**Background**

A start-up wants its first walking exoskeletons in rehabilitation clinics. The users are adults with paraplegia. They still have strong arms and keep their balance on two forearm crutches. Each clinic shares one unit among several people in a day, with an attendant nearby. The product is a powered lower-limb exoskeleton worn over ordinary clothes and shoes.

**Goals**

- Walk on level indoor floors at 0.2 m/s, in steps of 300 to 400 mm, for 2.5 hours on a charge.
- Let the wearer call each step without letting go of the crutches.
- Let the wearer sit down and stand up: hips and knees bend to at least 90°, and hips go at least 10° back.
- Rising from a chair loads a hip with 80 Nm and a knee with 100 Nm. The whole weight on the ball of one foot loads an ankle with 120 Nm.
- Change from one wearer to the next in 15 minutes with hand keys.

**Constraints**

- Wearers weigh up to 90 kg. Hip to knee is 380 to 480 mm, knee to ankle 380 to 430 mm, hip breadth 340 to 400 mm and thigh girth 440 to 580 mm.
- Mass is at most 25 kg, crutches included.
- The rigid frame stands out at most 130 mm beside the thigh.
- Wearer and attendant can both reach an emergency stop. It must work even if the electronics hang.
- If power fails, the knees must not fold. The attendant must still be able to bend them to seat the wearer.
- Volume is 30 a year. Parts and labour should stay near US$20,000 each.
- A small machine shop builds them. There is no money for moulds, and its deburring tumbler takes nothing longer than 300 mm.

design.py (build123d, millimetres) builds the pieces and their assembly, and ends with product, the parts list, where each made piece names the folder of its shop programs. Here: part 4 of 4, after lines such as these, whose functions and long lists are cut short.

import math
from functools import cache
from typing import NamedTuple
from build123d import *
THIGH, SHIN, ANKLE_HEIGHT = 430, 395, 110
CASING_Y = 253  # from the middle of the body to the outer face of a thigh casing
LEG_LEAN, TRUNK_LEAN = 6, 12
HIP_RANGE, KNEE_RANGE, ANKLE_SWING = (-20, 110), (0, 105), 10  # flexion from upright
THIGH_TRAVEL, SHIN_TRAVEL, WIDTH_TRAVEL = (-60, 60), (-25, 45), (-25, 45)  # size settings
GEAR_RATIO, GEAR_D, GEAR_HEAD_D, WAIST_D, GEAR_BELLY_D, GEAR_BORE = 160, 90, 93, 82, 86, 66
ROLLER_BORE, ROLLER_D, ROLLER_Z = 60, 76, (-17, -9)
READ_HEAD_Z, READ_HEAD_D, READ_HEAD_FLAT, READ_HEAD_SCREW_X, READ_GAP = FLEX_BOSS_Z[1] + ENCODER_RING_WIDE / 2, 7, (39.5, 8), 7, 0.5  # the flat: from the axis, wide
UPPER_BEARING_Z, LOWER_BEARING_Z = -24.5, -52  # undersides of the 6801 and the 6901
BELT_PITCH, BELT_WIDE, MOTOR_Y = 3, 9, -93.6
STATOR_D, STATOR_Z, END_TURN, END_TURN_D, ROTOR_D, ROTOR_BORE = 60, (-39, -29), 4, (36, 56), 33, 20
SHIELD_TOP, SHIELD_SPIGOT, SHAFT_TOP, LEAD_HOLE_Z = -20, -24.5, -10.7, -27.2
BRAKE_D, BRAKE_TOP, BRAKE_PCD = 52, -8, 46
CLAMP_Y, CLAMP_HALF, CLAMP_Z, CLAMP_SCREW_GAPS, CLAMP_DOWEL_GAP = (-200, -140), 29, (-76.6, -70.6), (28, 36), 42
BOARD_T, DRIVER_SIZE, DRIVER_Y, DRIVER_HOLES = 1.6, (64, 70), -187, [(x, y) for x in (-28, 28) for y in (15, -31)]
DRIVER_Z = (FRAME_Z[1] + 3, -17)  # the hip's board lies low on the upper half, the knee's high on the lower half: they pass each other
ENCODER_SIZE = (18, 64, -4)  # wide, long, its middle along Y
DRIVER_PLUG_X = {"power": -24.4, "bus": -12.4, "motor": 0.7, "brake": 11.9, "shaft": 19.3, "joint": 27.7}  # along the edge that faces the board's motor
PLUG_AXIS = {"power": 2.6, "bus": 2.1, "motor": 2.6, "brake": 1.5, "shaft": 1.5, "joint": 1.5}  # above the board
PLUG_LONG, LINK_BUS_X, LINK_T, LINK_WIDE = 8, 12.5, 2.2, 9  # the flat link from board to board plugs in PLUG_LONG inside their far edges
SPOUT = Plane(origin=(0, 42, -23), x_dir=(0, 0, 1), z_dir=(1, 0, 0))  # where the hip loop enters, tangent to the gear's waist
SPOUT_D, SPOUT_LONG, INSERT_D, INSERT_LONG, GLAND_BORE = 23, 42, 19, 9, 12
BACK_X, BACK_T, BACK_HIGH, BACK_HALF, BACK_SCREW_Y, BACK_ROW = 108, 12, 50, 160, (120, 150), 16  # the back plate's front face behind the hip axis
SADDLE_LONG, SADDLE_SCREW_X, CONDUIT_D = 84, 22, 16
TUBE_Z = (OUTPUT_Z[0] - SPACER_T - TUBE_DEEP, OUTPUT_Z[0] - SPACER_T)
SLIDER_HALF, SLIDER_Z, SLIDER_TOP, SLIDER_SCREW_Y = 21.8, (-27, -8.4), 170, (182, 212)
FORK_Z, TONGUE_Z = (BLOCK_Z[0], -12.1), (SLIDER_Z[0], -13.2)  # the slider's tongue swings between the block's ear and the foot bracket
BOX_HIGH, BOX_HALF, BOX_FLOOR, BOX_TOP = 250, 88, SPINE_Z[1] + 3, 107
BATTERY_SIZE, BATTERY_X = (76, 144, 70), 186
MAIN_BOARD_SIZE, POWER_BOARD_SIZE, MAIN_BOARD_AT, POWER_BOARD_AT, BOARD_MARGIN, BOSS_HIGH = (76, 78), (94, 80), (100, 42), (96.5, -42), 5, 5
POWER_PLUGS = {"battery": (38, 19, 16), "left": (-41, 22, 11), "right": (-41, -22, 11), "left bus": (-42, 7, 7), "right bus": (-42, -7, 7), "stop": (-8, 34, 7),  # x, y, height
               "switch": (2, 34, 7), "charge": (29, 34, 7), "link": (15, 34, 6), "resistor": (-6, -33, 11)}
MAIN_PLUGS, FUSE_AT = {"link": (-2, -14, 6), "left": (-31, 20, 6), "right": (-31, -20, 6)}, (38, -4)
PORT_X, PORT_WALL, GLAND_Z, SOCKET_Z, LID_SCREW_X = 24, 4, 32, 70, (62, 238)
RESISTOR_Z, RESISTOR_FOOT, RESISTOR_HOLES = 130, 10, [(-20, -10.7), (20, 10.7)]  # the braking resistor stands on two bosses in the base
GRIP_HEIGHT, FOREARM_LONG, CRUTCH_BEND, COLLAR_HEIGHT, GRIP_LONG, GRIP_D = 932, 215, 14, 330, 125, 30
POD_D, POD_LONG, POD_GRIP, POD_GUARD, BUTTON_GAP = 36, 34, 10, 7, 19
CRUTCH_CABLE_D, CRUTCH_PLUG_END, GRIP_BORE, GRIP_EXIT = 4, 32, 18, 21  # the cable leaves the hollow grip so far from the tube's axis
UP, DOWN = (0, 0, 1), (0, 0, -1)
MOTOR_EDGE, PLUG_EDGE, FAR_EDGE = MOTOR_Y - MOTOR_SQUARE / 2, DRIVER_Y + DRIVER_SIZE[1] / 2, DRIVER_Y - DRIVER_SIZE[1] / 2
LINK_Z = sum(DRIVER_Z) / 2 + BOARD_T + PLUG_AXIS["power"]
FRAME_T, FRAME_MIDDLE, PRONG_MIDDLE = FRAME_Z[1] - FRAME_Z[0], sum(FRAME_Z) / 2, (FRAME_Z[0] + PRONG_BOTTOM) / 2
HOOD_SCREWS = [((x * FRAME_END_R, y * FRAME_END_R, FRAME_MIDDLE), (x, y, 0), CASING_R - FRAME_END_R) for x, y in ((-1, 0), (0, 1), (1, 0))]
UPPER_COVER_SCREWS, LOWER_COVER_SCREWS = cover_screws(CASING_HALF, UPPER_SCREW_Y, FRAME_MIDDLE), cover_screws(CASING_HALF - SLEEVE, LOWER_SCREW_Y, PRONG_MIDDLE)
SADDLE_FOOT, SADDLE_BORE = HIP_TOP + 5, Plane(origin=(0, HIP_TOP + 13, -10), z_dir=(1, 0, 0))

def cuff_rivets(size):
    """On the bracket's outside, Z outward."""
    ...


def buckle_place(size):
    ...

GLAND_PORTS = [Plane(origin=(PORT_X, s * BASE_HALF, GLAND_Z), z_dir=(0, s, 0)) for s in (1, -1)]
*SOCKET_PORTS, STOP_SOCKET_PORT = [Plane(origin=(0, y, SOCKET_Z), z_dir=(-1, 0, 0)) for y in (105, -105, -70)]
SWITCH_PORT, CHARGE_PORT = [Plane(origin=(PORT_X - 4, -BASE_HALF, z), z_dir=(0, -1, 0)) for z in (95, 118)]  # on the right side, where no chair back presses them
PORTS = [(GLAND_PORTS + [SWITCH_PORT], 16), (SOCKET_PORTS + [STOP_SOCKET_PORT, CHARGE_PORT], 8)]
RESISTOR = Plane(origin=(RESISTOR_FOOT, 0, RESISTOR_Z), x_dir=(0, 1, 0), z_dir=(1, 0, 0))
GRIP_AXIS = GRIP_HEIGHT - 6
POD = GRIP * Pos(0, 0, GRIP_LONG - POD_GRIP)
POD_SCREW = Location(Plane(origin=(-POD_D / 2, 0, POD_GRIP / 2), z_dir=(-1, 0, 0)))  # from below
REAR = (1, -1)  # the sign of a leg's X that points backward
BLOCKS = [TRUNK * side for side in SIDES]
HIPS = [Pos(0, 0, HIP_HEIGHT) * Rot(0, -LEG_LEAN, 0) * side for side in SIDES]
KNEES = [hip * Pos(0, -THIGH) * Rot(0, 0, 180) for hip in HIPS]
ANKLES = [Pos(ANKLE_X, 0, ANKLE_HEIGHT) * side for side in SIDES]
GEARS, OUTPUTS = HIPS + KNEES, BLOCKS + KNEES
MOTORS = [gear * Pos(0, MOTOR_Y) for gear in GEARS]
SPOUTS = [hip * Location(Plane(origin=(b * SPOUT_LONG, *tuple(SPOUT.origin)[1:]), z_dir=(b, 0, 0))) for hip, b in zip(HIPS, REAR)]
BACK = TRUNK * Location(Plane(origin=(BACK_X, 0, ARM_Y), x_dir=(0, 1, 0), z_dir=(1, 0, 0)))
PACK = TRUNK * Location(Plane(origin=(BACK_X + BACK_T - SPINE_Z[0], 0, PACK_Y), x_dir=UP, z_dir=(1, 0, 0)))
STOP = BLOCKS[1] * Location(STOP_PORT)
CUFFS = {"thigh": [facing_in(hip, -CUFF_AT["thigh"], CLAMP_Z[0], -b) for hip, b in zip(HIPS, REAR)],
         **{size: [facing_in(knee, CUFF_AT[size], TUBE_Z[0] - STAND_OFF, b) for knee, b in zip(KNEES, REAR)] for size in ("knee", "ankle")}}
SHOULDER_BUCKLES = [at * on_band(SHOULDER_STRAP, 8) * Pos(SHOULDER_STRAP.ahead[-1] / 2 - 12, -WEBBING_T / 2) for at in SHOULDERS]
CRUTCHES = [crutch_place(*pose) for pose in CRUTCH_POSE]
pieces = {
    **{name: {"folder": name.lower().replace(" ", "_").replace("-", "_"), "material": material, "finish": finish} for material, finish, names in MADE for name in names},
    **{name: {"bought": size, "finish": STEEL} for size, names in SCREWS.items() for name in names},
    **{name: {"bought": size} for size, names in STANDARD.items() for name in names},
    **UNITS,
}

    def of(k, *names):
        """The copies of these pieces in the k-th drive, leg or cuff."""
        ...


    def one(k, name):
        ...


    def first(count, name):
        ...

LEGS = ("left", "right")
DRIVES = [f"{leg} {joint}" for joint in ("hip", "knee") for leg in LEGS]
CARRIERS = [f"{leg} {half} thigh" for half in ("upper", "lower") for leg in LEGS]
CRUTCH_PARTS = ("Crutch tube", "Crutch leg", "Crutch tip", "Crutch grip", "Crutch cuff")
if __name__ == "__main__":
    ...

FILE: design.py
    HOODS, SADDLES = ["Left hip hood-1", "Right hip hood-1", "Knee hood-1", "Knee hood-2"], [["Loop saddle-1"], ["Stop saddle-1", "Stop button-1", "Stop nut-1"]]

    def belt_stage(k, *names):
        return of(k % 2, *[f"{'Hip' if k < 2 else 'Knee'} {name}" for name in names])

    def drive_fixed(k):
        return [*of(k, "Gear housing", "Roller outer race", "Bearing retainer", "Lip seal", "Retainer screw", "Stop dowel", "Read head", "Read head screw", "Housing O-ring",
                    "Circular spline", "Lower input outer race", "Input cover", "Cover O-ring", "Keeping screw", "Spline screw", "Motor housing", "Stator", "Motor outer race", "End shield", "Shield screw",
                    "Encoder board", "Encoder screw", "Motor screw", "Driver board", "Hood screw"),
                HOODS[k], *belt_stage(k, "belt"), *(of(k, "Encoder spacer") if k < 2 else of(k - 2, "Brake body"))]

    def drive_output(k):
        return of(k, "Roller inner race", "Race shim", "Output flange", "Output dowel", "Clamp disc", "Encoder ring", "Flexspline", "Flexspline screw", "Upper input outer race", "Output screw",
                  "Cap skirt", "Cap rim", "Cap screw", "Cap face")

    def cuff_parts(i, size):
        """Bracket, band, pad, strap, buckle and keeper; the bracket's rivets; the buckle's; screws."""
        n = list(CUFFS).index(size)
        return (of(i, *[f"{size.title()} cuff {layer}" for layer in ("bracket", "band", "pad", "strap")]) + of(2 * n + i, "Cuff buckle", "Strap keeper"),
                of(2 * n + i, "Cuff rivet"), of(2 * n + i, "Buckle rivet"),
                of(2 * n + i - 2, "Shin cuff screw") if n else of(i, "Thigh cuff screw"))

    bodies = {"pelvis": ["Back plate-1"]}
    for i, leg in enumerate(LEGS):
        bodies[f"{leg} hip block"] = of(i, "Width bar", "Side bar", "Corner dowel", "Corner screw", "Hip plate", "Arm screw", "Saddle screw") + SADDLES[i] + drive_output(i)
        bodies[f"{leg} upper thigh"] = [*drive_fixed(i), *sum(cuff_parts(i, "thigh"), []),
                                        *of(i, "Upper frame", "Clamp dowel", "Thigh clamp", "Clamp screw", "Driver spacer", "Driver screw", "Upper cover",
                                            "Upper cover screw", "Belt lid", "Belt lid screw", "Upper lid", "Upper lid screw", "Gland insert", "Thigh gland")]
        bodies[f"{leg} lower thigh"] = drive_fixed(i + 2) + of(i, "Lower frame", "Prong stop", "Board tray", "Tray screw", "Knee board screw", "Lower cover", "Lower cover screw", "Lower lid", "Lower lid screw")
        bodies[f"{leg} upper shin"] = [*drive_output(i + 2), *sum(cuff_parts(i, "knee") + cuff_parts(i, "ankle"), []),
                                       *of(i, "Knee plate", "Shin dowel", "Shin spacer", "Shin tube", "Shin plug", "Nut plate", "Nut plate screw", "Cuff stand-off", "Shin screw", "Knee wrap")]
        bodies[f"{leg} lower shin"] = of(i, "Shin slider", "Slider washer", "Slider screw", "Ankle pin")
        bodies[f"{leg} foot"] = [f"{leg.title()} foot plate-1", *of(i, "Ankle block", "Ankle bush", "Ankle buffer", "Foot bracket", "Foot dowel", "Foot screw", "Sole screw", "Tread", "Foot strap", "Foot tape")]
    for k, drive in enumerate(DRIVES):
        bodies[f"{drive} input"] = of(k, "Wave generator", "Wave screw", "Input shaft", "Upper input inner race", "Lower input inner race", "Gear pulley screw") + belt_stage(k, "gear pulley")
        bodies[f"{drive} rotor"] = [*of(k, "Rotor", "Motor shaft", "Motor inner race", "Encoder magnet", "Pulley spacer", "Motor pulley screw"), *belt_stage(k, "motor pulley"),
                                    *(of(k - 2, "Brake disc") if k > 1 else [])]

    joins = [["Belt pad-1", "Waist belt-1", "glue"], ["Back pad-1", "Back panel-1", "glue"], ["Battery pad-1", "Box lid-1", "glue"],
             ["Pack zip-1", "Back panel-1", "sew"], ["Pack zip-1", "Pack shell-1", "sew"]]
    joins += [[tape, cloth, "sew"] for tape in first(2, "Belt tape") for cloth in ("Waist belt-1", "Belt flap-1")]
    joins += [[f"{leg.title()} pack side-1", cloth, "sew"] for leg in LEGS for cloth in ("Pack shell-1", "Pack zip-1")]
    joins += [[nut, "Spine-1", "crimp"] for nut in first(8, "Rivet nut")]
    for k in range(4):
        joins += [[one(k, a), one(k, b), how] for a, b, how in [
            ("Lip seal", "Bearing retainer", "press"), ("Encoder ring", "Clamp disc", "glue"), ("Upper input inner race", "Input shaft", "press"),
            ("Lower input inner race", "Input shaft", "glue"), ("Upper input outer race", "Clamp disc", "glue"), ("Lower input outer race", "Input cover", "press"),
            ("Stator", "Motor housing", "glue"), ("Rotor", "Motor shaft", "glue"), ("Encoder magnet", "Motor shaft", "glue"),
            ("Cap skirt", "Cap rim", "glue"), ("Cap face", "Cap rim", "glue")]]  # the face sticks on tape that peels off
        joins += [[dowel, one(k, seat), how] for name, seat, how in (("Output dowel", "Output flange", "press"), ("Stop dowel", "Gear housing", "glue")) for dowel in of(k, name)]
        joins += [[race, one(k, "Motor shaft"), how] for race, how in zip(of(k, "Motor inner race"), ("glue", "press"))]
        joins += [list(join) for join in zip(of(k, "Motor outer race"), of(k, "Motor housing", "End shield"), ("press", "glue"))]
    for i, leg in enumerate(LEGS):
        joins += [[one(i, a), one(i, b), how] for a, b, how in [
            ("Ankle pin", "Shin slider", "press"), ("Knee wrap", "Knee plate", "glue"), ("Shoulder pad", "Shoulder strap", "glue"), ("Grommet", "Crutch grip", "snap"),
            ("Shoulder buckle", "Shoulder strap", "sew"), ("Foot tape", "Foot strap", "sew")]]
        joins += [[one(i, "Tread"), f"{leg.title()} foot plate-1", "glue"], [one(i, "Foot strap"), f"{leg.title()} foot plate-1", "glue"], [one(i, "Gland insert"), HOODS[i], "glue"]]
        seats = {"Corner dowel": "Side bar", "Clamp dowel": "Upper frame", "Shin dowel": "Knee plate", "Foot dowel": "Ankle block"}
        joins += [[part, one(i, seat), "press"] for name, seat in seats.items() for part in of(i, name)]
        joins += [[bush, ear, "press"] for bush, ear in zip(of(i, "Ankle bush"), of(i, "Ankle block", "Foot bracket"))]
        joins += [[buffer, one(i, "Ankle block"), "glue"] for buffer in of(i, "Ankle buffer")]
        for size in CUFFS:
            bracket, band, pad, strap, _, keeper = cuff_parts(i, size)[0]
            joins += [[band, bracket, "glue"], [pad, band, "glue"], [strap, band, "sew"], [keeper, band, "sew"]]

    # ------------------------------------------------------------ Motion. Flexion is positive.
    def point(frame, *p):
        return [round(v, 3) for v in (frame * Pos(*p)).position]

    def way(frame, *v):
        return [round(c, 6) for c in ((frame * Pos(*v)).position - frame.position).normalized()]

    joints, couples, stops, drives = [], [], [], []
    for i, leg in enumerate(LEGS):
        down, bent = way(HIPS[i], 0, -1, 0), {f"{leg} knee": 90}  # the foot is off the floor when a length is set or the ankle swings
        joints += [
            {"name": f"{leg} hip width", "type": "slide", "on": "pelvis", "moves": f"{leg} hip block", "at": point(BACK, -REAR[i] * BACK_SCREW_Y[0], 0, BACK_T), "axis": way(HIPS[i], *UP),
             "range": WIDTH_TRAVEL, "holds_by": [one(i, "Width washer"), one(i, "Width bar")]},
            {"name": f"{leg} hip", "type": "hinge", "on": f"{leg} hip block", "moves": f"{leg} upper thigh", "at": point(HIPS[i], 0, 0, sum(ROLLER_Z) / 2), "axis": [0, 1, 0],
             "range": [a - TRUNK_LEAN + LEG_LEAN for a in HIP_RANGE]},
            {"name": f"{leg} thigh length", "type": "slide", "on": f"{leg} upper thigh", "moves": f"{leg} lower thigh", "at": point(HIPS[i], 0, sum(CLAMP_Y) / 2, PRONG_MIDDLE), "axis": down,
             "range": THIGH_TRAVEL, "holds_by": of(i, "Thigh clamp", "Lower frame"), "after": bent},
            {"name": f"{leg} knee", "type": "hinge", "on": f"{leg} lower thigh", "moves": f"{leg} upper shin", "at": point(KNEES[i], 0, 0, sum(ROLLER_Z) / 2), "axis": [0, -1, 0], "range": KNEE_RANGE},
            {"name": f"{leg} shin length", "type": "slide", "on": f"{leg} upper shin", "moves": f"{leg} lower shin", "at": point(KNEES[i], 0, SLIDER_SCREW_Y[1], sum(TUBE_Z) / 2), "axis": down,
             "range": SHIN_TRAVEL, "holds_by": [one(i, "Slider washer"), one(i, "Shin tube")], "after": bent},
            {"name": f"{leg} ankle", "type": "hinge", "on": f"{leg} lower shin", "moves": f"{leg} foot", "at": point(ANKLES[i], 0, 0, sum(FORK_Z) / 2), "axis": [0, 1, 0],
             "range": [-ANKLE_SWING - LEG_LEAN, ANKLE_SWING - LEG_LEAN], "holds_by": [of(i, "Ankle buffer")[1 - i], one(i, "Shin slider")], "after": bent},
        ]
        stops += [{"joint": f"{leg} ankle", "at": s * ANKLE_SWING - LEG_LEAN, "between": of(i, "Shin slider", "Ankle block")} for s in (-1, 1)]
        stops += [{"joint": f"{leg} thigh length", "at": at, "between": pair}
                  for at, pair in zip(THIGH_TRAVEL, (of(i, "Upper frame", "Lower frame"), [one(i, "Prong stop"), one(i, "Thigh clamp")]))]
        stops += [{"joint": f"{leg} shin length", "at": at, "between": [screw, one(i, "Shin tube")]} for at, screw in zip(SHIN_TRAVEL, of(i, "Slider screw"))]
        stops += [{"joint": f"{leg} hip width", "at": at, "between": [screw, one(i, "Width bar")]} for at, screw in zip(WIDTH_TRAVEL, of(i, "Width screw")[::-3])]
    for k, drive in enumerate(DRIVES):
        axis = [0, 1 if k < 2 else -1, 0]
        joints += [{"name": f"{drive} input", "type": "hinge", "on": CARRIERS[k], "moves": f"{drive} input", "at": point(GEARS[k], 0, 0, LOWER_BEARING_Z + 3), "axis": axis},
                   {"name": f"{drive} rotor", "type": "hinge", "on": CARRIERS[k], "moves": f"{drive} rotor", "at": point(MOTORS[k], 0, 0, sum(STATOR_Z) / 2), "axis": axis}]
        couples += [{"follows": f"{drive} input", "drive": drive, "ratio": GEAR_RATIO if k < 2 else -GEAR_RATIO, "between": of(k, "Wave generator", "Flexspline"), "unit": True},
                    {"follows": f"{drive} rotor", "drive": f"{drive} input", "between": belt_stage(k, "motor pulley", "gear pulley"), "belt": belt_stage(k, "belt")[0]}]
        # 0.39 Nm at 3800 rpm (20 V of back-EMF and 4 V of losses) through 280 to 1 at a hip and 192 to 1 at a knee, at 70%; the current limit keeps the peak under the reducer's 123 Nm.
        # The heaviest wearer's leg, held straight and level, takes 79 Nm at the hip: that pose is for seconds only.
        drives += [{"joint": drive, "by": of(k, "Stator", "Rotor"), "rated": 75 if k < 2 else 52, "peak": 120, "speed": 81 if k < 2 else 118, "brake": k > 1}]

    # ------------------------------------------------------------ Order of assembly
    def put(copies, frame=None, side=UP, travel=40):
        return {"put": copies, **({"from": way(frame, *side), "travel": travel} if frame else {})}

    def wind(copies, how="wound"):
        return [{"put": [copy], "in_place": how} for copy in copies]

    def aside(name, steps, frame, side=UP, travel=80):
        return [{"group": name, "steps": steps}, put([f"@{name}"], frame, side, travel)]

    def gear_steps(k):
        g, name = GEARS[k], DRIVES[k]
        shaft = [put(of(k, "Input shaft")), put(of(k, "Wave generator"), g), put(of(k, "Wave screw"), g), put(of(k, "Upper input inner race", "Upper input outer race"), g)]
        cover = [put(of(k, "Input cover")), put(of(k, "Lower input inner race", "Lower input outer race"), g), put(of(k, "Cover O-ring"), g)]
        return [put(of(k, "Gear housing")), *[put(of(k, *parts), g) for parts in (["Stop dowel"], ["Roller outer race", "Roller inner race"], ["Race shim"], ["Output flange"], ["Output dowel"])],
                *aside(f"{name} retainer", [put(of(k, "Bearing retainer")), put(of(k, "Lip seal"), g, DOWN)], g), put(of(k, "Retainer screw"), g),
                *aside(f"{name} disc", [put(of(k, "Clamp disc")), put(of(k, "Encoder ring"), g, DOWN)], g, DOWN),
                put(of(k, "Flexspline"), g, DOWN), put(of(k, "Flexspline screw"), g, DOWN, 60), put(of(k, "Housing O-ring"), g, DOWN), put(of(k, "Circular spline"), g, DOWN),
                *aside(f"{name} shaft", shaft, g, DOWN), *aside(f"{name} cover", cover, g, DOWN), put(of(k, "Keeping screw"), g, DOWN),
                put(of(k, "Read head"), g, (0, -1, 0)), put(of(k, "Read head screw"), g, (0, -1, 0))]

    def motor_steps(k):
        m, (front, rear) = MOTORS[k], zip(of(k, "Motor inner race"), of(k, "Motor outer race"))
        rotor = [put(of(k, "Motor shaft")), put(of(k, "Rotor"), m), put(list(rear), m), put(of(k, "Encoder magnet"), m)]
        return [put(of(k, "Motor housing")), put(list(front), m), put(of(k, "Stator"), m), *aside(f"{DRIVES[k]} rotor shaft", rotor, m), put(of(k, "End shield"), m), put(of(k, "Shield screw"), m),
                put(of(k, "Encoder spacer") if k < 2 else of(k - 2, "Brake body", "Brake disc"), m), put(of(k, "Encoder board"), m), put(of(k, "Encoder screw"), m)]

    def drive_steps(k):
        g = GEARS[k]
        return [*aside(f"{DRIVES[k]} gear", gear_steps(k), g), put(of(k, "Spline screw"), g, DOWN), *aside(f"{DRIVES[k]} motor", motor_steps(k), g),
                put(of(k, "Pulley spacer"), g, DOWN), put(belt_stage(k, "motor pulley", "gear pulley"), g, DOWN), put(of(k, "Motor pulley screw", "Gear pulley screw"), g, DOWN),
                *wind(belt_stage(k, "belt")),  # the endless belt goes on with the pulleys, and the motor is slid back to tension it
                put(of(k, "Motor screw"), g, UP, 60)]

    def cap_steps(k):
        return [put(of(k, name), GEARS[k]) for name in ("Output screw", "Cap skirt", "Cap rim", "Cap screw", "Cap face")]

    def cuff_steps(i, size):
        (bracket, band, pad, strap, buckle, keeper), rivets, buckle_rivets, screws = cuff_parts(i, size)
        at = CUFFS[size][i]
        return [put([bracket], at, (0, 1, 0)), put(screws, at, (0, 1, 0), 45), *wind([band]), *[put([r], at * Location(p), UP, 12) for r, p in zip(rivets, cuff_rivets(size))],
                *wind([strap, keeper]), *[put(copies, at * buckle_place(size), (0, -1, 0), 20) for copies in ([buckle], buckle_rivets)], *wind([pad])]

    def cover_steps(cover, screws, frame, places):
        return [put([cover], frame, UP, 100), *[put([screw], frame, out, 20) for screw, (_, out, _) in zip(screws, places)]]

    def leg_steps(i):
        leg, hip, knee, ankle = LEGS[i], HIPS[i], KNEES[i], ANKLES[i]
        outer, inner = of(i, "Ankle bush")
        block = [put(of(i, "Ankle block")), *[put(copies, ankle, DOWN) for copies in ([outer], of(i, "Foot dowel"), of(i, "Ankle buffer"))]]
        foot = [put(of(i, "Foot bracket")), put([inner], ankle), *[put(copies, ankle, (0, -1, 0)) for copies in ([f"{leg.title()} foot plate-1"], of(i, "Sole screw"), of(i, "Tread"))],
                *wind(of(i, "Foot strap", "Foot tape"), "threaded")]
        slider = [put(of(i, "Shin slider")), put(of(i, "Ankle pin"), ankle), *aside(f"{leg} ankle block", block, ankle), *aside(f"{leg} foot plate", foot, ankle, DOWN), put(of(i, "Foot screw"), ankle, DOWN)]
        shin = [put(of(i, "Shin tube")), *[put([nut], knee, (0, s, 0), 65) for nut, s in zip(of(i, "Nut plate"), (-1, 1))], put(of(i, "Nut plate screw"), knee, DOWN),
                put(of(i, "Shin plug"), knee, (0, -1, 0), 80), put(of(i, "Shin spacer"), knee),
                *aside(f"{leg} knee plate", [put(of(i, "Knee plate")), put(of(i, "Shin dowel"), knee, DOWN)], knee), put(of(i, "Shin screw"), knee, DOWN, 50),
                *aside(f"{leg} slider", slider, knee, (0, 1, 0), 190), put(of(i, "Slider washer"), knee, DOWN), put(of(i, "Slider screw"), knee, DOWN), *wind(of(i, "Knee wrap"))]
        lower = [put(of(i, "Lower frame")), *drive_steps(i + 2), put(of(i, "Prong stop"), knee, DOWN),
                 *[put(copies, knee) for copies in (of(i, "Board tray"), of(i, "Tray screw"), of(i + 2, "Driver board"), of(i, "Knee board screw"))]]
        return [put(of(i, "Upper frame")), put(of(i, "Clamp dowel"), hip, DOWN), *drive_steps(i), *[put(of(i, name), hip, UP, 50) for name in ("Driver spacer", "Driver board", "Driver screw")],
                *aside(f"{leg} lower half", lower, hip, (0, -1, 0), 180),
                *[put(of(i, name), hip, DOWN) for name in ("Lower lid", "Lower lid screw", "Upper lid", "Upper lid screw", "Thigh clamp", "Clamp screw")],
                *[step for k in (i, i + 2) for step in cover_steps(HOODS[k], of(k, "Hood screw"), GEARS[k], HOOD_SCREWS)],
                put(of(i, "Gland insert"), SPOUTS[i]), put(of(i, "Thigh gland"), SPOUTS[i]),
                *aside(f"{leg} shin", shin, knee, UP, 200), *cap_steps(i + 2), put(of(i, "Hip plate"), hip), *cap_steps(i),
                put(of(i, "Cuff stand-off"), knee, DOWN), *[step for size in CUFFS for step in cuff_steps(i, size)],
                put(of(i, "Belt lid"), hip, DOWN), put(of(i, "Belt lid screw"), hip, DOWN)]

    ports = zip(first(2, "Pack gland") + ["Main switch-1"] + first(2, "Crutch socket") + ["Stop socket-1", "Charge socket-1"],
                first(2, "Gland nut") + ["Switch nut-1"] + first(4, "Socket nut"), [PACK * Location(port) for group, _ in PORTS for port in group])
    saddles = [[put(SADDLES[0], BLOCKS[0], (0, 1, 0))],
               aside("stop saddle", [put(["Stop saddle-1"]), put(["Stop button-1"], STOP), put(["Stop nut-1"], STOP, DOWN)], STOP)]
    spine = [put(["Spine-1"]), put(first(4, "Rivet nut"), PACK, DOWN), put(first(8, "Rivet nut")[4:], PACK), put(first(2, "Cross bar"), PACK, DOWN), put(first(4, "Cross bar screw"), PACK, DOWN)]
    box = [put(["Electronics box-1"]), *[step for copy, nut, at in ports for step in (put([copy], at), put([nut], at, DOWN, 30))],
           *[put(copies, PACK * Location(RESISTOR)) for copies in (["Brake resistor-1"], first(2, "Resistor screw"))]]
    shell = [put(["Pack shell-1"]), *[put([f"{leg.title()} pack side-1"], PACK, (0, b, 0)) for leg, b in zip(LEGS, REAR)], put(["Pack zip-1", "Zip slider-1"], PACK, DOWN)]
    order = [put(["Back plate-1"]), *[put(first(count, name), BACK) for count, name in ((2, "Width bar"), (8, "Width washer"), (8, "Width screw"))]]
    for i, leg in enumerate(LEGS):
        order += [*aside(f"{leg} side bar", [put(of(i, "Side bar")), put(of(i, "Corner dowel"), BACK)], BACK, DOWN), put(of(i, "Corner screw"), BACK),
                  *aside(f"{leg} leg", leg_steps(i), HIPS[i], UP, 260), put(of(i, "Arm screw"), BLOCKS[i], DOWN),
                  *saddles[i], put(of(i, "Saddle screw"), BLOCKS[i], (0, 1, 0)),
                  *cover_steps(one(i, "Lower cover"), of(i, "Lower cover screw"), KNEES[i], LOWER_COVER_SCREWS),
                  *cover_steps(one(i, "Upper cover"), of(i, "Upper cover screw"), HIPS[i], UPPER_COVER_SCREWS)]
    order += [*aside("spine", spine, PACK), put(["Spine nut-1"], PACK, (-1, 0, 0), 60), put(first(4, "Spine screw"), BACK, DOWN),
              put(["Lumbar shell-1"], BACK, DOWN), *wind(["Waist belt-1"]), *[put(first(4, name), BACK, DOWN) for name in ("Lumbar washer", "Lumbar screw")],
              *wind(["Belt pad-1", *first(2, "Belt tape"), "Belt flap-1"]), *aside("box", box, PACK), put(first(4, "Box screw"), PACK, UP, 160),
              put(["Main board-1", "Power board-1"], PACK, UP, 160), put(first(8, "Board screw"), PACK, UP, 160), put(["Battery-1"], PACK, UP, 160),
              *aside("lid", [put(["Box lid-1"]), put(["Battery pad-1"], PACK, DOWN)], PACK), put(first(4, "Box lid screw"), PACK, UP, 90),
              put(["Back panel-1"], PACK, DOWN), put(["Back pad-1"], PACK, DOWN), *aside("shell", shell, PACK, UP, 170),
              *wind(first(2, "Shoulder strap") + first(2, "Shoulder pad") + first(2, "Lower strap"), "threaded"),
              *[put(first(4, name), PACK, DOWN) for name in ("Anchor washer", "Anchor screw")], put(first(2, "Shoulder buckle"), SHOULDER_BUCKLES[0], (0, -1, 0), 20),
              put(["Stop plug-1"], PACK * Location(STOP_SOCKET_PORT))]
    for i in range(2):
        pod = CRUTCHES[i] * POD
        order += [put(of(i, *CRUTCH_PARTS), HIPS[i], UP, 100), *aside(f"{LEGS[i]} pod", [put(of(i, "Button pod")), put(of(i, "Step button"), pod), put(of(i, "Button nut"), pod, DOWN)], pod),
                  put(of(i, "Pod screw"), pod * POD_SCREW), put(of(i, "Grommet"), CRUTCHES[i], (0, -1, 0), 15), put(of(i, "Crutch plug"), PACK * Location(SOCKET_PORTS[i]))]

    # ------------------------------------------------------------ Electrics
    # Rails:  PACK   25.2 V (29.4 V full), 40 A: battery, through the 40 A fuse on the power board.
    #         LOGIC  25.2 V, 2 A: PACK through a fuse and the main switch; it stays on after a stop. Each board makes its own 5 V (1 A) and 3.3 V (0.6 A).
    #         RUN    25.2 V, 1 A: LOGIC through the stop button. It alone feeds the relay's coil and both knee brakes, so the button cuts the motors and closes the brakes whatever the controllers do.
    #         DRIVE  25.2 V, 31 A rated, 40 A for seconds: PACK through the relay, then a 20 A fuse for each leg. RUN precharges it through 100 ohm before the relay may close.
    #                Above 31 V a chopper, which DRIVE itself feeds, turns braking energy into the 6.8 ohm resistor (140 W).
    # Each leg: the bus (2 x 1.5 mm2 for DRIVE on XT30 plugs, 30 A peak; 4 x 0.14 for LOGIC, RUN and CAN on GH plugs) runs through the hip loop to the hip's driver board; its plugs pass the glands.
    #           The flat link, of the same cores, rolls between that board and the knee's, and is all that crosses the thigh's slide.
    # Motor (7.8 A rated; 12 A peak at a hip, 18 A at a knee): three BTN8982 half bridges on its driver board, motor lead and MR30 plug. Knee brake (0.3 A): RUN and a low-side switch, brake lead.
    # Shaft encoder: absolute angle by SPI, shaft lead. Joint encoder: SSI input, joint lead. Tilt sensor and beeper: on the main board.
    # Step buttons: two inputs of the main board for each crutch, by crutch cable, socket and tail; they close to ground, so an unplugged crutch calls no step.
    # Stop button: stop lead, socket and tail to the power board; unplugged, it stops. Main switch, charge socket, braking resistor and battery: a lead each to the power board.
    def run(body, frame, corners, radius):
        """A cable's points along corners that are rounded by radius; a fourth number is that corner's own radius."""
        spots = [Vector(c[:3]) for c in corners]
        legs = [(b - a).normalized() for a, b in zip(spots, spots[1:])]
        marks = [(spots[0], legs[0])]
        for corner, spot, before, after in zip(corners[1:], spots[1:], legs, legs[1:]):
            reach = (*corner, radius)[3] * math.tan(math.radians(before.get_angle(after) / 2))
            marks += [(spot - before * reach, before), (spot + after * reach, after)]
        marks.append((spots[-1], legs[-1]))
        apart = [mark for mark, following in zip(marks, marks[1:]) if (mark[0] - following[0]).length > 1] + marks[-1:]
        return [[body, point(frame, *spot), way(frame, *heading)] for spot, heading in apart]

    def cable(d, through, finish="black rubber"):
        return {"d": d, "finish": finish, "through": through}

    def plug(name, k):
        """The mouth of a plug on the k-th driver board, in its joint's frame."""
        return DRIVER_PLUG_X[name], PLUG_EDGE, DRIVER_Z[k // 2] + BOARD_T + PLUG_AXIS[name]

    def board_plug(plugs, name):
        """The top of an upright plug in the pack."""
        (x, y, high), (x0, y0) = plugs[name], POWER_BOARD_AT if plugs is POWER_PLUGS else MAIN_BOARD_AT
        return x0 + x, y0 + y, BOX_FLOOR + BOSS_HIGH + BOARD_T + high

    def rising(spot, z):
        return [spot, (*spot[:2], z)]

    MOTOR_LEAD, SHAFT_LEAD = (0, MOTOR_Y - END_TURN_D[1] / 2, LEAD_HOLE_Z), (0, MOTOR_Y + ENCODER_SIZE[2] - ENCODER_SIZE[1] / 2, BRAKE_TOP - PLUG_AXIS["shaft"])
    LEAD_X, LEAD_Y, BRAKE_LEAD = DRIVER_PLUG_X["joint"], -54, (DRIVER_PLUG_X["brake"], MOTOR_Y - 23, -14.5)
    JOINT_LEAD = [(0, -READ_HEAD_FLAT[0] - 7, READ_HEAD_Z), (0, LEAD_Y, READ_HEAD_Z), (LEAD_X, LEAD_Y, READ_HEAD_Z - 3), (LEAD_X, LEAD_Y, -11.5), (LEAD_X, MOTOR_Y, -11.5)]
    BUS_D, MOTOR_LEAD_D, SIGNAL_D, PACK_LEAD_D, IN_GLAND = 6.5, 3.5, 2, 3, 6
    SPOUT_Y, SPOUT_Z = tuple(SPOUT.origin)[1:]
    SADDLE_Y, SADDLE_Z = tuple(SADDLE_BORE.origin)[1:]

    def handed(through, body, start):
        """From its start-th point on, the cable is fast to another body."""
        return through[:start] + [[body, *mark[1:]] for mark in through[start:]]

    def lead(k, d, start, name, steps):
        """Along -Y to a plug of the k-th driver board, with a side step between two values of y."""
        (x, _, z), end = start[-1], plug(name, k)
        return cable(d, run(CARRIERS[k], GEARS[k], [*start, (x, steps[0], z), (end[0], steps[1], end[2]), end], 3.05 * d))

    def world(frame, *corners):
        return [(*point(frame, *c[:3]), *c[3:]) for c in corners]

    def link(i):
        """Out of the hip's board, round a bend that rolls as the thigh is set, back under the tray, and up round its end."""
        radius, (low, high) = (DRIVER_Z[1] - DRIVER_Z[0]) / 4, (plug("power", k)[2] for k in (i, i + 2))
        bend, end = FAR_EDGE - radius + THIGH_TRAVEL[0] / 2, -THIGH - FAR_EDGE + radius
        corners = [(0, FAR_EDGE + PLUG_LONG, low), (0, bend, low), (0, bend, LINK_Z), (0, end, LINK_Z), (0, end, high), (0, -THIGH - FAR_EDGE - PLUG_LONG, high)]
        return cable(LINK_T, handed(run(CARRIERS[i], HIPS[i], corners, radius), CARRIERS[i + 2], 4))

    # The bus passes round the gear's waist; its sheath ends over the hip motor, and its cores drop to their two plugs.
    BUS_R, BUS_Z = (WAIST_D + BUS_D) / 2 + 0.25, -22
    ROUND_WAIST = [[(-BUS_R, -7.8, BUS_Z, BUS_R), (-32, -42, -21), (-21, -64, -13.5)], [(BUS_R, -18.4, BUS_Z, BUS_R), (18, -45, -21), (7, -54, -14), (-21, -80.5, -13.5)]]
    SHEATH_END, DROP_Y = (-21, -112, -13.5), -136.5
    # Each crutch cable hangs outside the leg's swing, and rises behind the hip, where it lies against the hip block.
    CRUTCH_DROP = [[(-122, -318, 850, 60), (-108, -290, 608, 80), (22, -288, 598, 48), (28, -292, 900, 150), (100, -254, 1018, 50)],
                   [(-184, 284, 860, 13), (-196, 296, 725, 130), (-50, 292, 575, 200), (105, 290, 540, 60), (62, 292, 900, 150), (100, 254, 1018, 50)]]
    HIGH_WAY = BOX_FLOOR + 48  # the pack's leads cross above the boards
    cables = []
    for k in range(4):
        hip = k < 2
        cables += [lead(k, MOTOR_LEAD_D, [MOTOR_LEAD], "motor", (MOTOR_EDGE - 6, MOTOR_EDGE - 13.5)), lead(k, SIGNAL_D, [SHAFT_LEAD], "shaft", (DROP_Y, DROP_Y - 2)),
                   lead(k, SIGNAL_D, JOINT_LEAD, "joint", (DROP_Y, DROP_Y) if hip else (PLUG_EDGE + 12, PLUG_EDGE + 4))]
        cables += [lead(k, SIGNAL_D, [BRAKE_LEAD], "brake", (MOTOR_EDGE, DROP_Y))] * (not hip)

    for i, (leg, b) in enumerate(zip(LEGS, REAR)):
        gland, in_spout = GLAND_PORTS[i].offset(IN_GLAND).origin, (b * (SPOUT_LONG + IN_GLAND), SPOUT_Y, SPOUT_Z)
        loop = [*world(PACK, tuple(gland), (PORT_X, b * (CASING_Y + SADDLE_Z), GLAND_Z, 66)), *world(BLOCKS[i], (b * 62, SADDLE_Y, SADDLE_Z), (-b * 86, SADDLE_Y, SADDLE_Z)),
                *world(HIPS[i], (-b * 102, -78, 12, 78), (b * 112, -74, 12, 58), (b * 114, SPOUT_Y, SPOUT_Z), in_spout)]
        cables += [cable(CONDUIT_D, handed(handed(run("pelvis", Location(), loop, 50), f"{leg} hip block", 3), CARRIERS[i], 8))]

        sheath = (PORT_X, (20, -70)[i], (62, 52)[i])
        cables += [cable(BUS_D, run("pelvis", PACK, [sheath, (PORT_X, b * (70, 78)[i], sheath[2]), (PORT_X, b * 108, GLAND_Z), tuple(gland)], 20)),
                   cable(BUS_D, run(CARRIERS[i], HIPS[i], [in_spout, (b * 32, SPOUT_Y, SPOUT_Z), (b * 10, BUS_R, BUS_Z), (-b * BUS_R, BUS_R, BUS_Z, BUS_R), *ROUND_WAIST[i], SHEATH_END], 20)), link(i)]
        for name, board_name in (("power", leg), ("bus", f"{leg} bus")):
            start, behind = board_plug(POWER_PLUGS, board_name), (PORT_X, sheath[1] - b * 14, sheath[2])
            cables += [lead(i, LINK_T, [SHEATH_END], name, (DROP_Y, DROP_Y)),
                       cable(LINK_T, run("pelvis", PACK, [*rising(start, 68), (PORT_X, behind[1], 68), behind, sheath] if i else [*rising(start, sheath[2]), behind, sheath], 6.8))]

        port, button_x, side = SOCKET_PORTS[i], POD_GRIP - GRIP_LONG - POD_LONG + 14, BUTTON_GAP / 2
        corners = [*world(CRUTCHES[i], (button_x, side - 3, GRIP_AXIS), (-GRIP_EXIT, side - 3, GRIP_AXIS, 12.2), (-GRIP_EXIT, -36, GRIP_AXIS, 12.2)), *CRUTCH_DROP[i],
                   *world(PACK, (*port.offset(85).origin, 35), tuple(port.offset(CRUTCH_PLUG_END).origin))]
        start, inside = board_plug(MAIN_PLUGS, leg), tuple(port.offset(-13).origin)
        through = run("pelvis", Location(), corners, 60)
        cables += [cable(CRUTCH_CABLE_D, handed(handed(through, f"{leg} hip block", 7), "pelvis", len(through) - 3), "#77787b rubber"),
                   cable(1, run("pelvis", CRUTCHES[i], [(button_x, -side, GRIP_AXIS), (button_x + 6, -side, GRIP_AXIS), (button_x + 6, side, GRIP_AXIS), (button_x, side, GRIP_AXIS)], 4)),
                   cable(PACK_LEAD_D, run("pelvis", PACK, [*rising(start, HIGH_WAY), (38, start[1], HIGH_WAY), (38, b * 80, HIGH_WAY), (38, *inside[1:]), inside], 9.5))]

    under = [*world(STOP, (0, 0, -28), (0, 0, -92)), *world(PACK, (*STOP_SOCKET_PORT.offset(80).origin, 30), tuple(STOP_SOCKET_PORT.offset(CRUTCH_PLUG_END).origin))]
    cables += [cable(CRUTCH_CABLE_D, handed(run("right hip block", Location(), under, 30), "pelvis", 3))]
    for name, port, deep, level in (("switch", SWITCH_PORT, 24, 95), ("charge", CHARGE_PORT, 13, 100), ("stop", STOP_SOCKET_PORT, 13, 70)):
        way_in = [tuple(port.offset(-deep - 22).origin), tuple(port.offset(-deep).origin)]
        cables += [cable(PACK_LEAD_D, run("pelvis", PACK, [*rising(board_plug(POWER_PLUGS, name), level), (56, -40, level), *way_in], 10), "red rubber")]
    start, end = board_plug(POWER_PLUGS, "resistor"), (RESISTOR_FOOT + 8, -25, RESISTOR_Z)
    cables += [cable(PACK_LEAD_D, run("pelvis", PACK, [*rising(start, 90), (end[0], start[1], 90), (end[0], start[1], RESISTOR_Z), end], 10), "red rubber")]
    x, y, z = board_plug(POWER_PLUGS, "battery")
    cables += [cable(4, run("pelvis", PACK, [*rising((x, y + dy, z), HIGH_WAY), (BATTERY_X - BATTERY_SIZE[0] / 2, y + dy, HIGH_WAY)], 12.2), finish) for dy, finish in ((-3.6, "red rubber"), (3.6, "black rubber"))]
    cables += [cable(4, run("pelvis", PACK, [*rising(board_plug(POWER_PLUGS, "link"), 65), *rising(board_plug(MAIN_PLUGS, "link"), 65)[::-1]], 13))]

    def stride(front, back, hip, knee, other):
        return {f"{front} hip": hip, f"{front} knee": knee, f"{back} hip": other, f"{back} knee": 0}

    show = [{"move": stride(*legs, *angles), "seconds": seconds} for legs in (LEGS, LEGS[::-1], LEGS) for angles, seconds in (((42, 62, -4), 1.0), ((24, 2, -12), 0.8))]
    show += [{"move": stride(*LEGS, 0, 0, 0), "seconds": 0.8}]

    product = {
        "name": "ROKI lower-limb exoskeleton",
        "yearly": 30,
        "pieces": pieces,
        "bodies": bodies,
        "joins": joins,
        "joints": joints,
        "stops": stops,
        "couples": couples,
        "drives": drives,
        "bends": [[buffer, one(i, "Shin slider")] for i in range(2) for buffer in of(i, "Ankle buffer")],
        "tools": [{"on": one(i, f"{size.title()} cuff bracket"), "at": point(frames[i], 0, y, -CASING_Y / 2), "payload_kg": kg}  # thigh, and shank with foot, of a 90 kg wearer
                  for size, frames, y, kg in (("thigh", HIPS, -186, 9), ("knee", KNEES, 240, 5.5)) for i in range(2)],
        "balances": True,  # it walks, but it is the wearer who keeps the balance, on the crutches
        "cables": cables,
        "order": order,
        "show": show,
        "carries": [{"on": ["Left foot plate-1", "Right foot plate-1"], "newtons": 900}],  # a wearer of 90 kg
        "spec": {"grams": 18700,
                 "volts": 25.2, "watts": 100, "run_hours": 2.5,  # in steady walking
                 "loads": [{"joint": "left hip", "newton_metres": 80}, {"joint": "left knee", "newton_metres": 100},  # rising from a chair
                           {"joint": "left ankle", "newton_metres": 120}]},  # the whole weight on the ball of one foot
    }
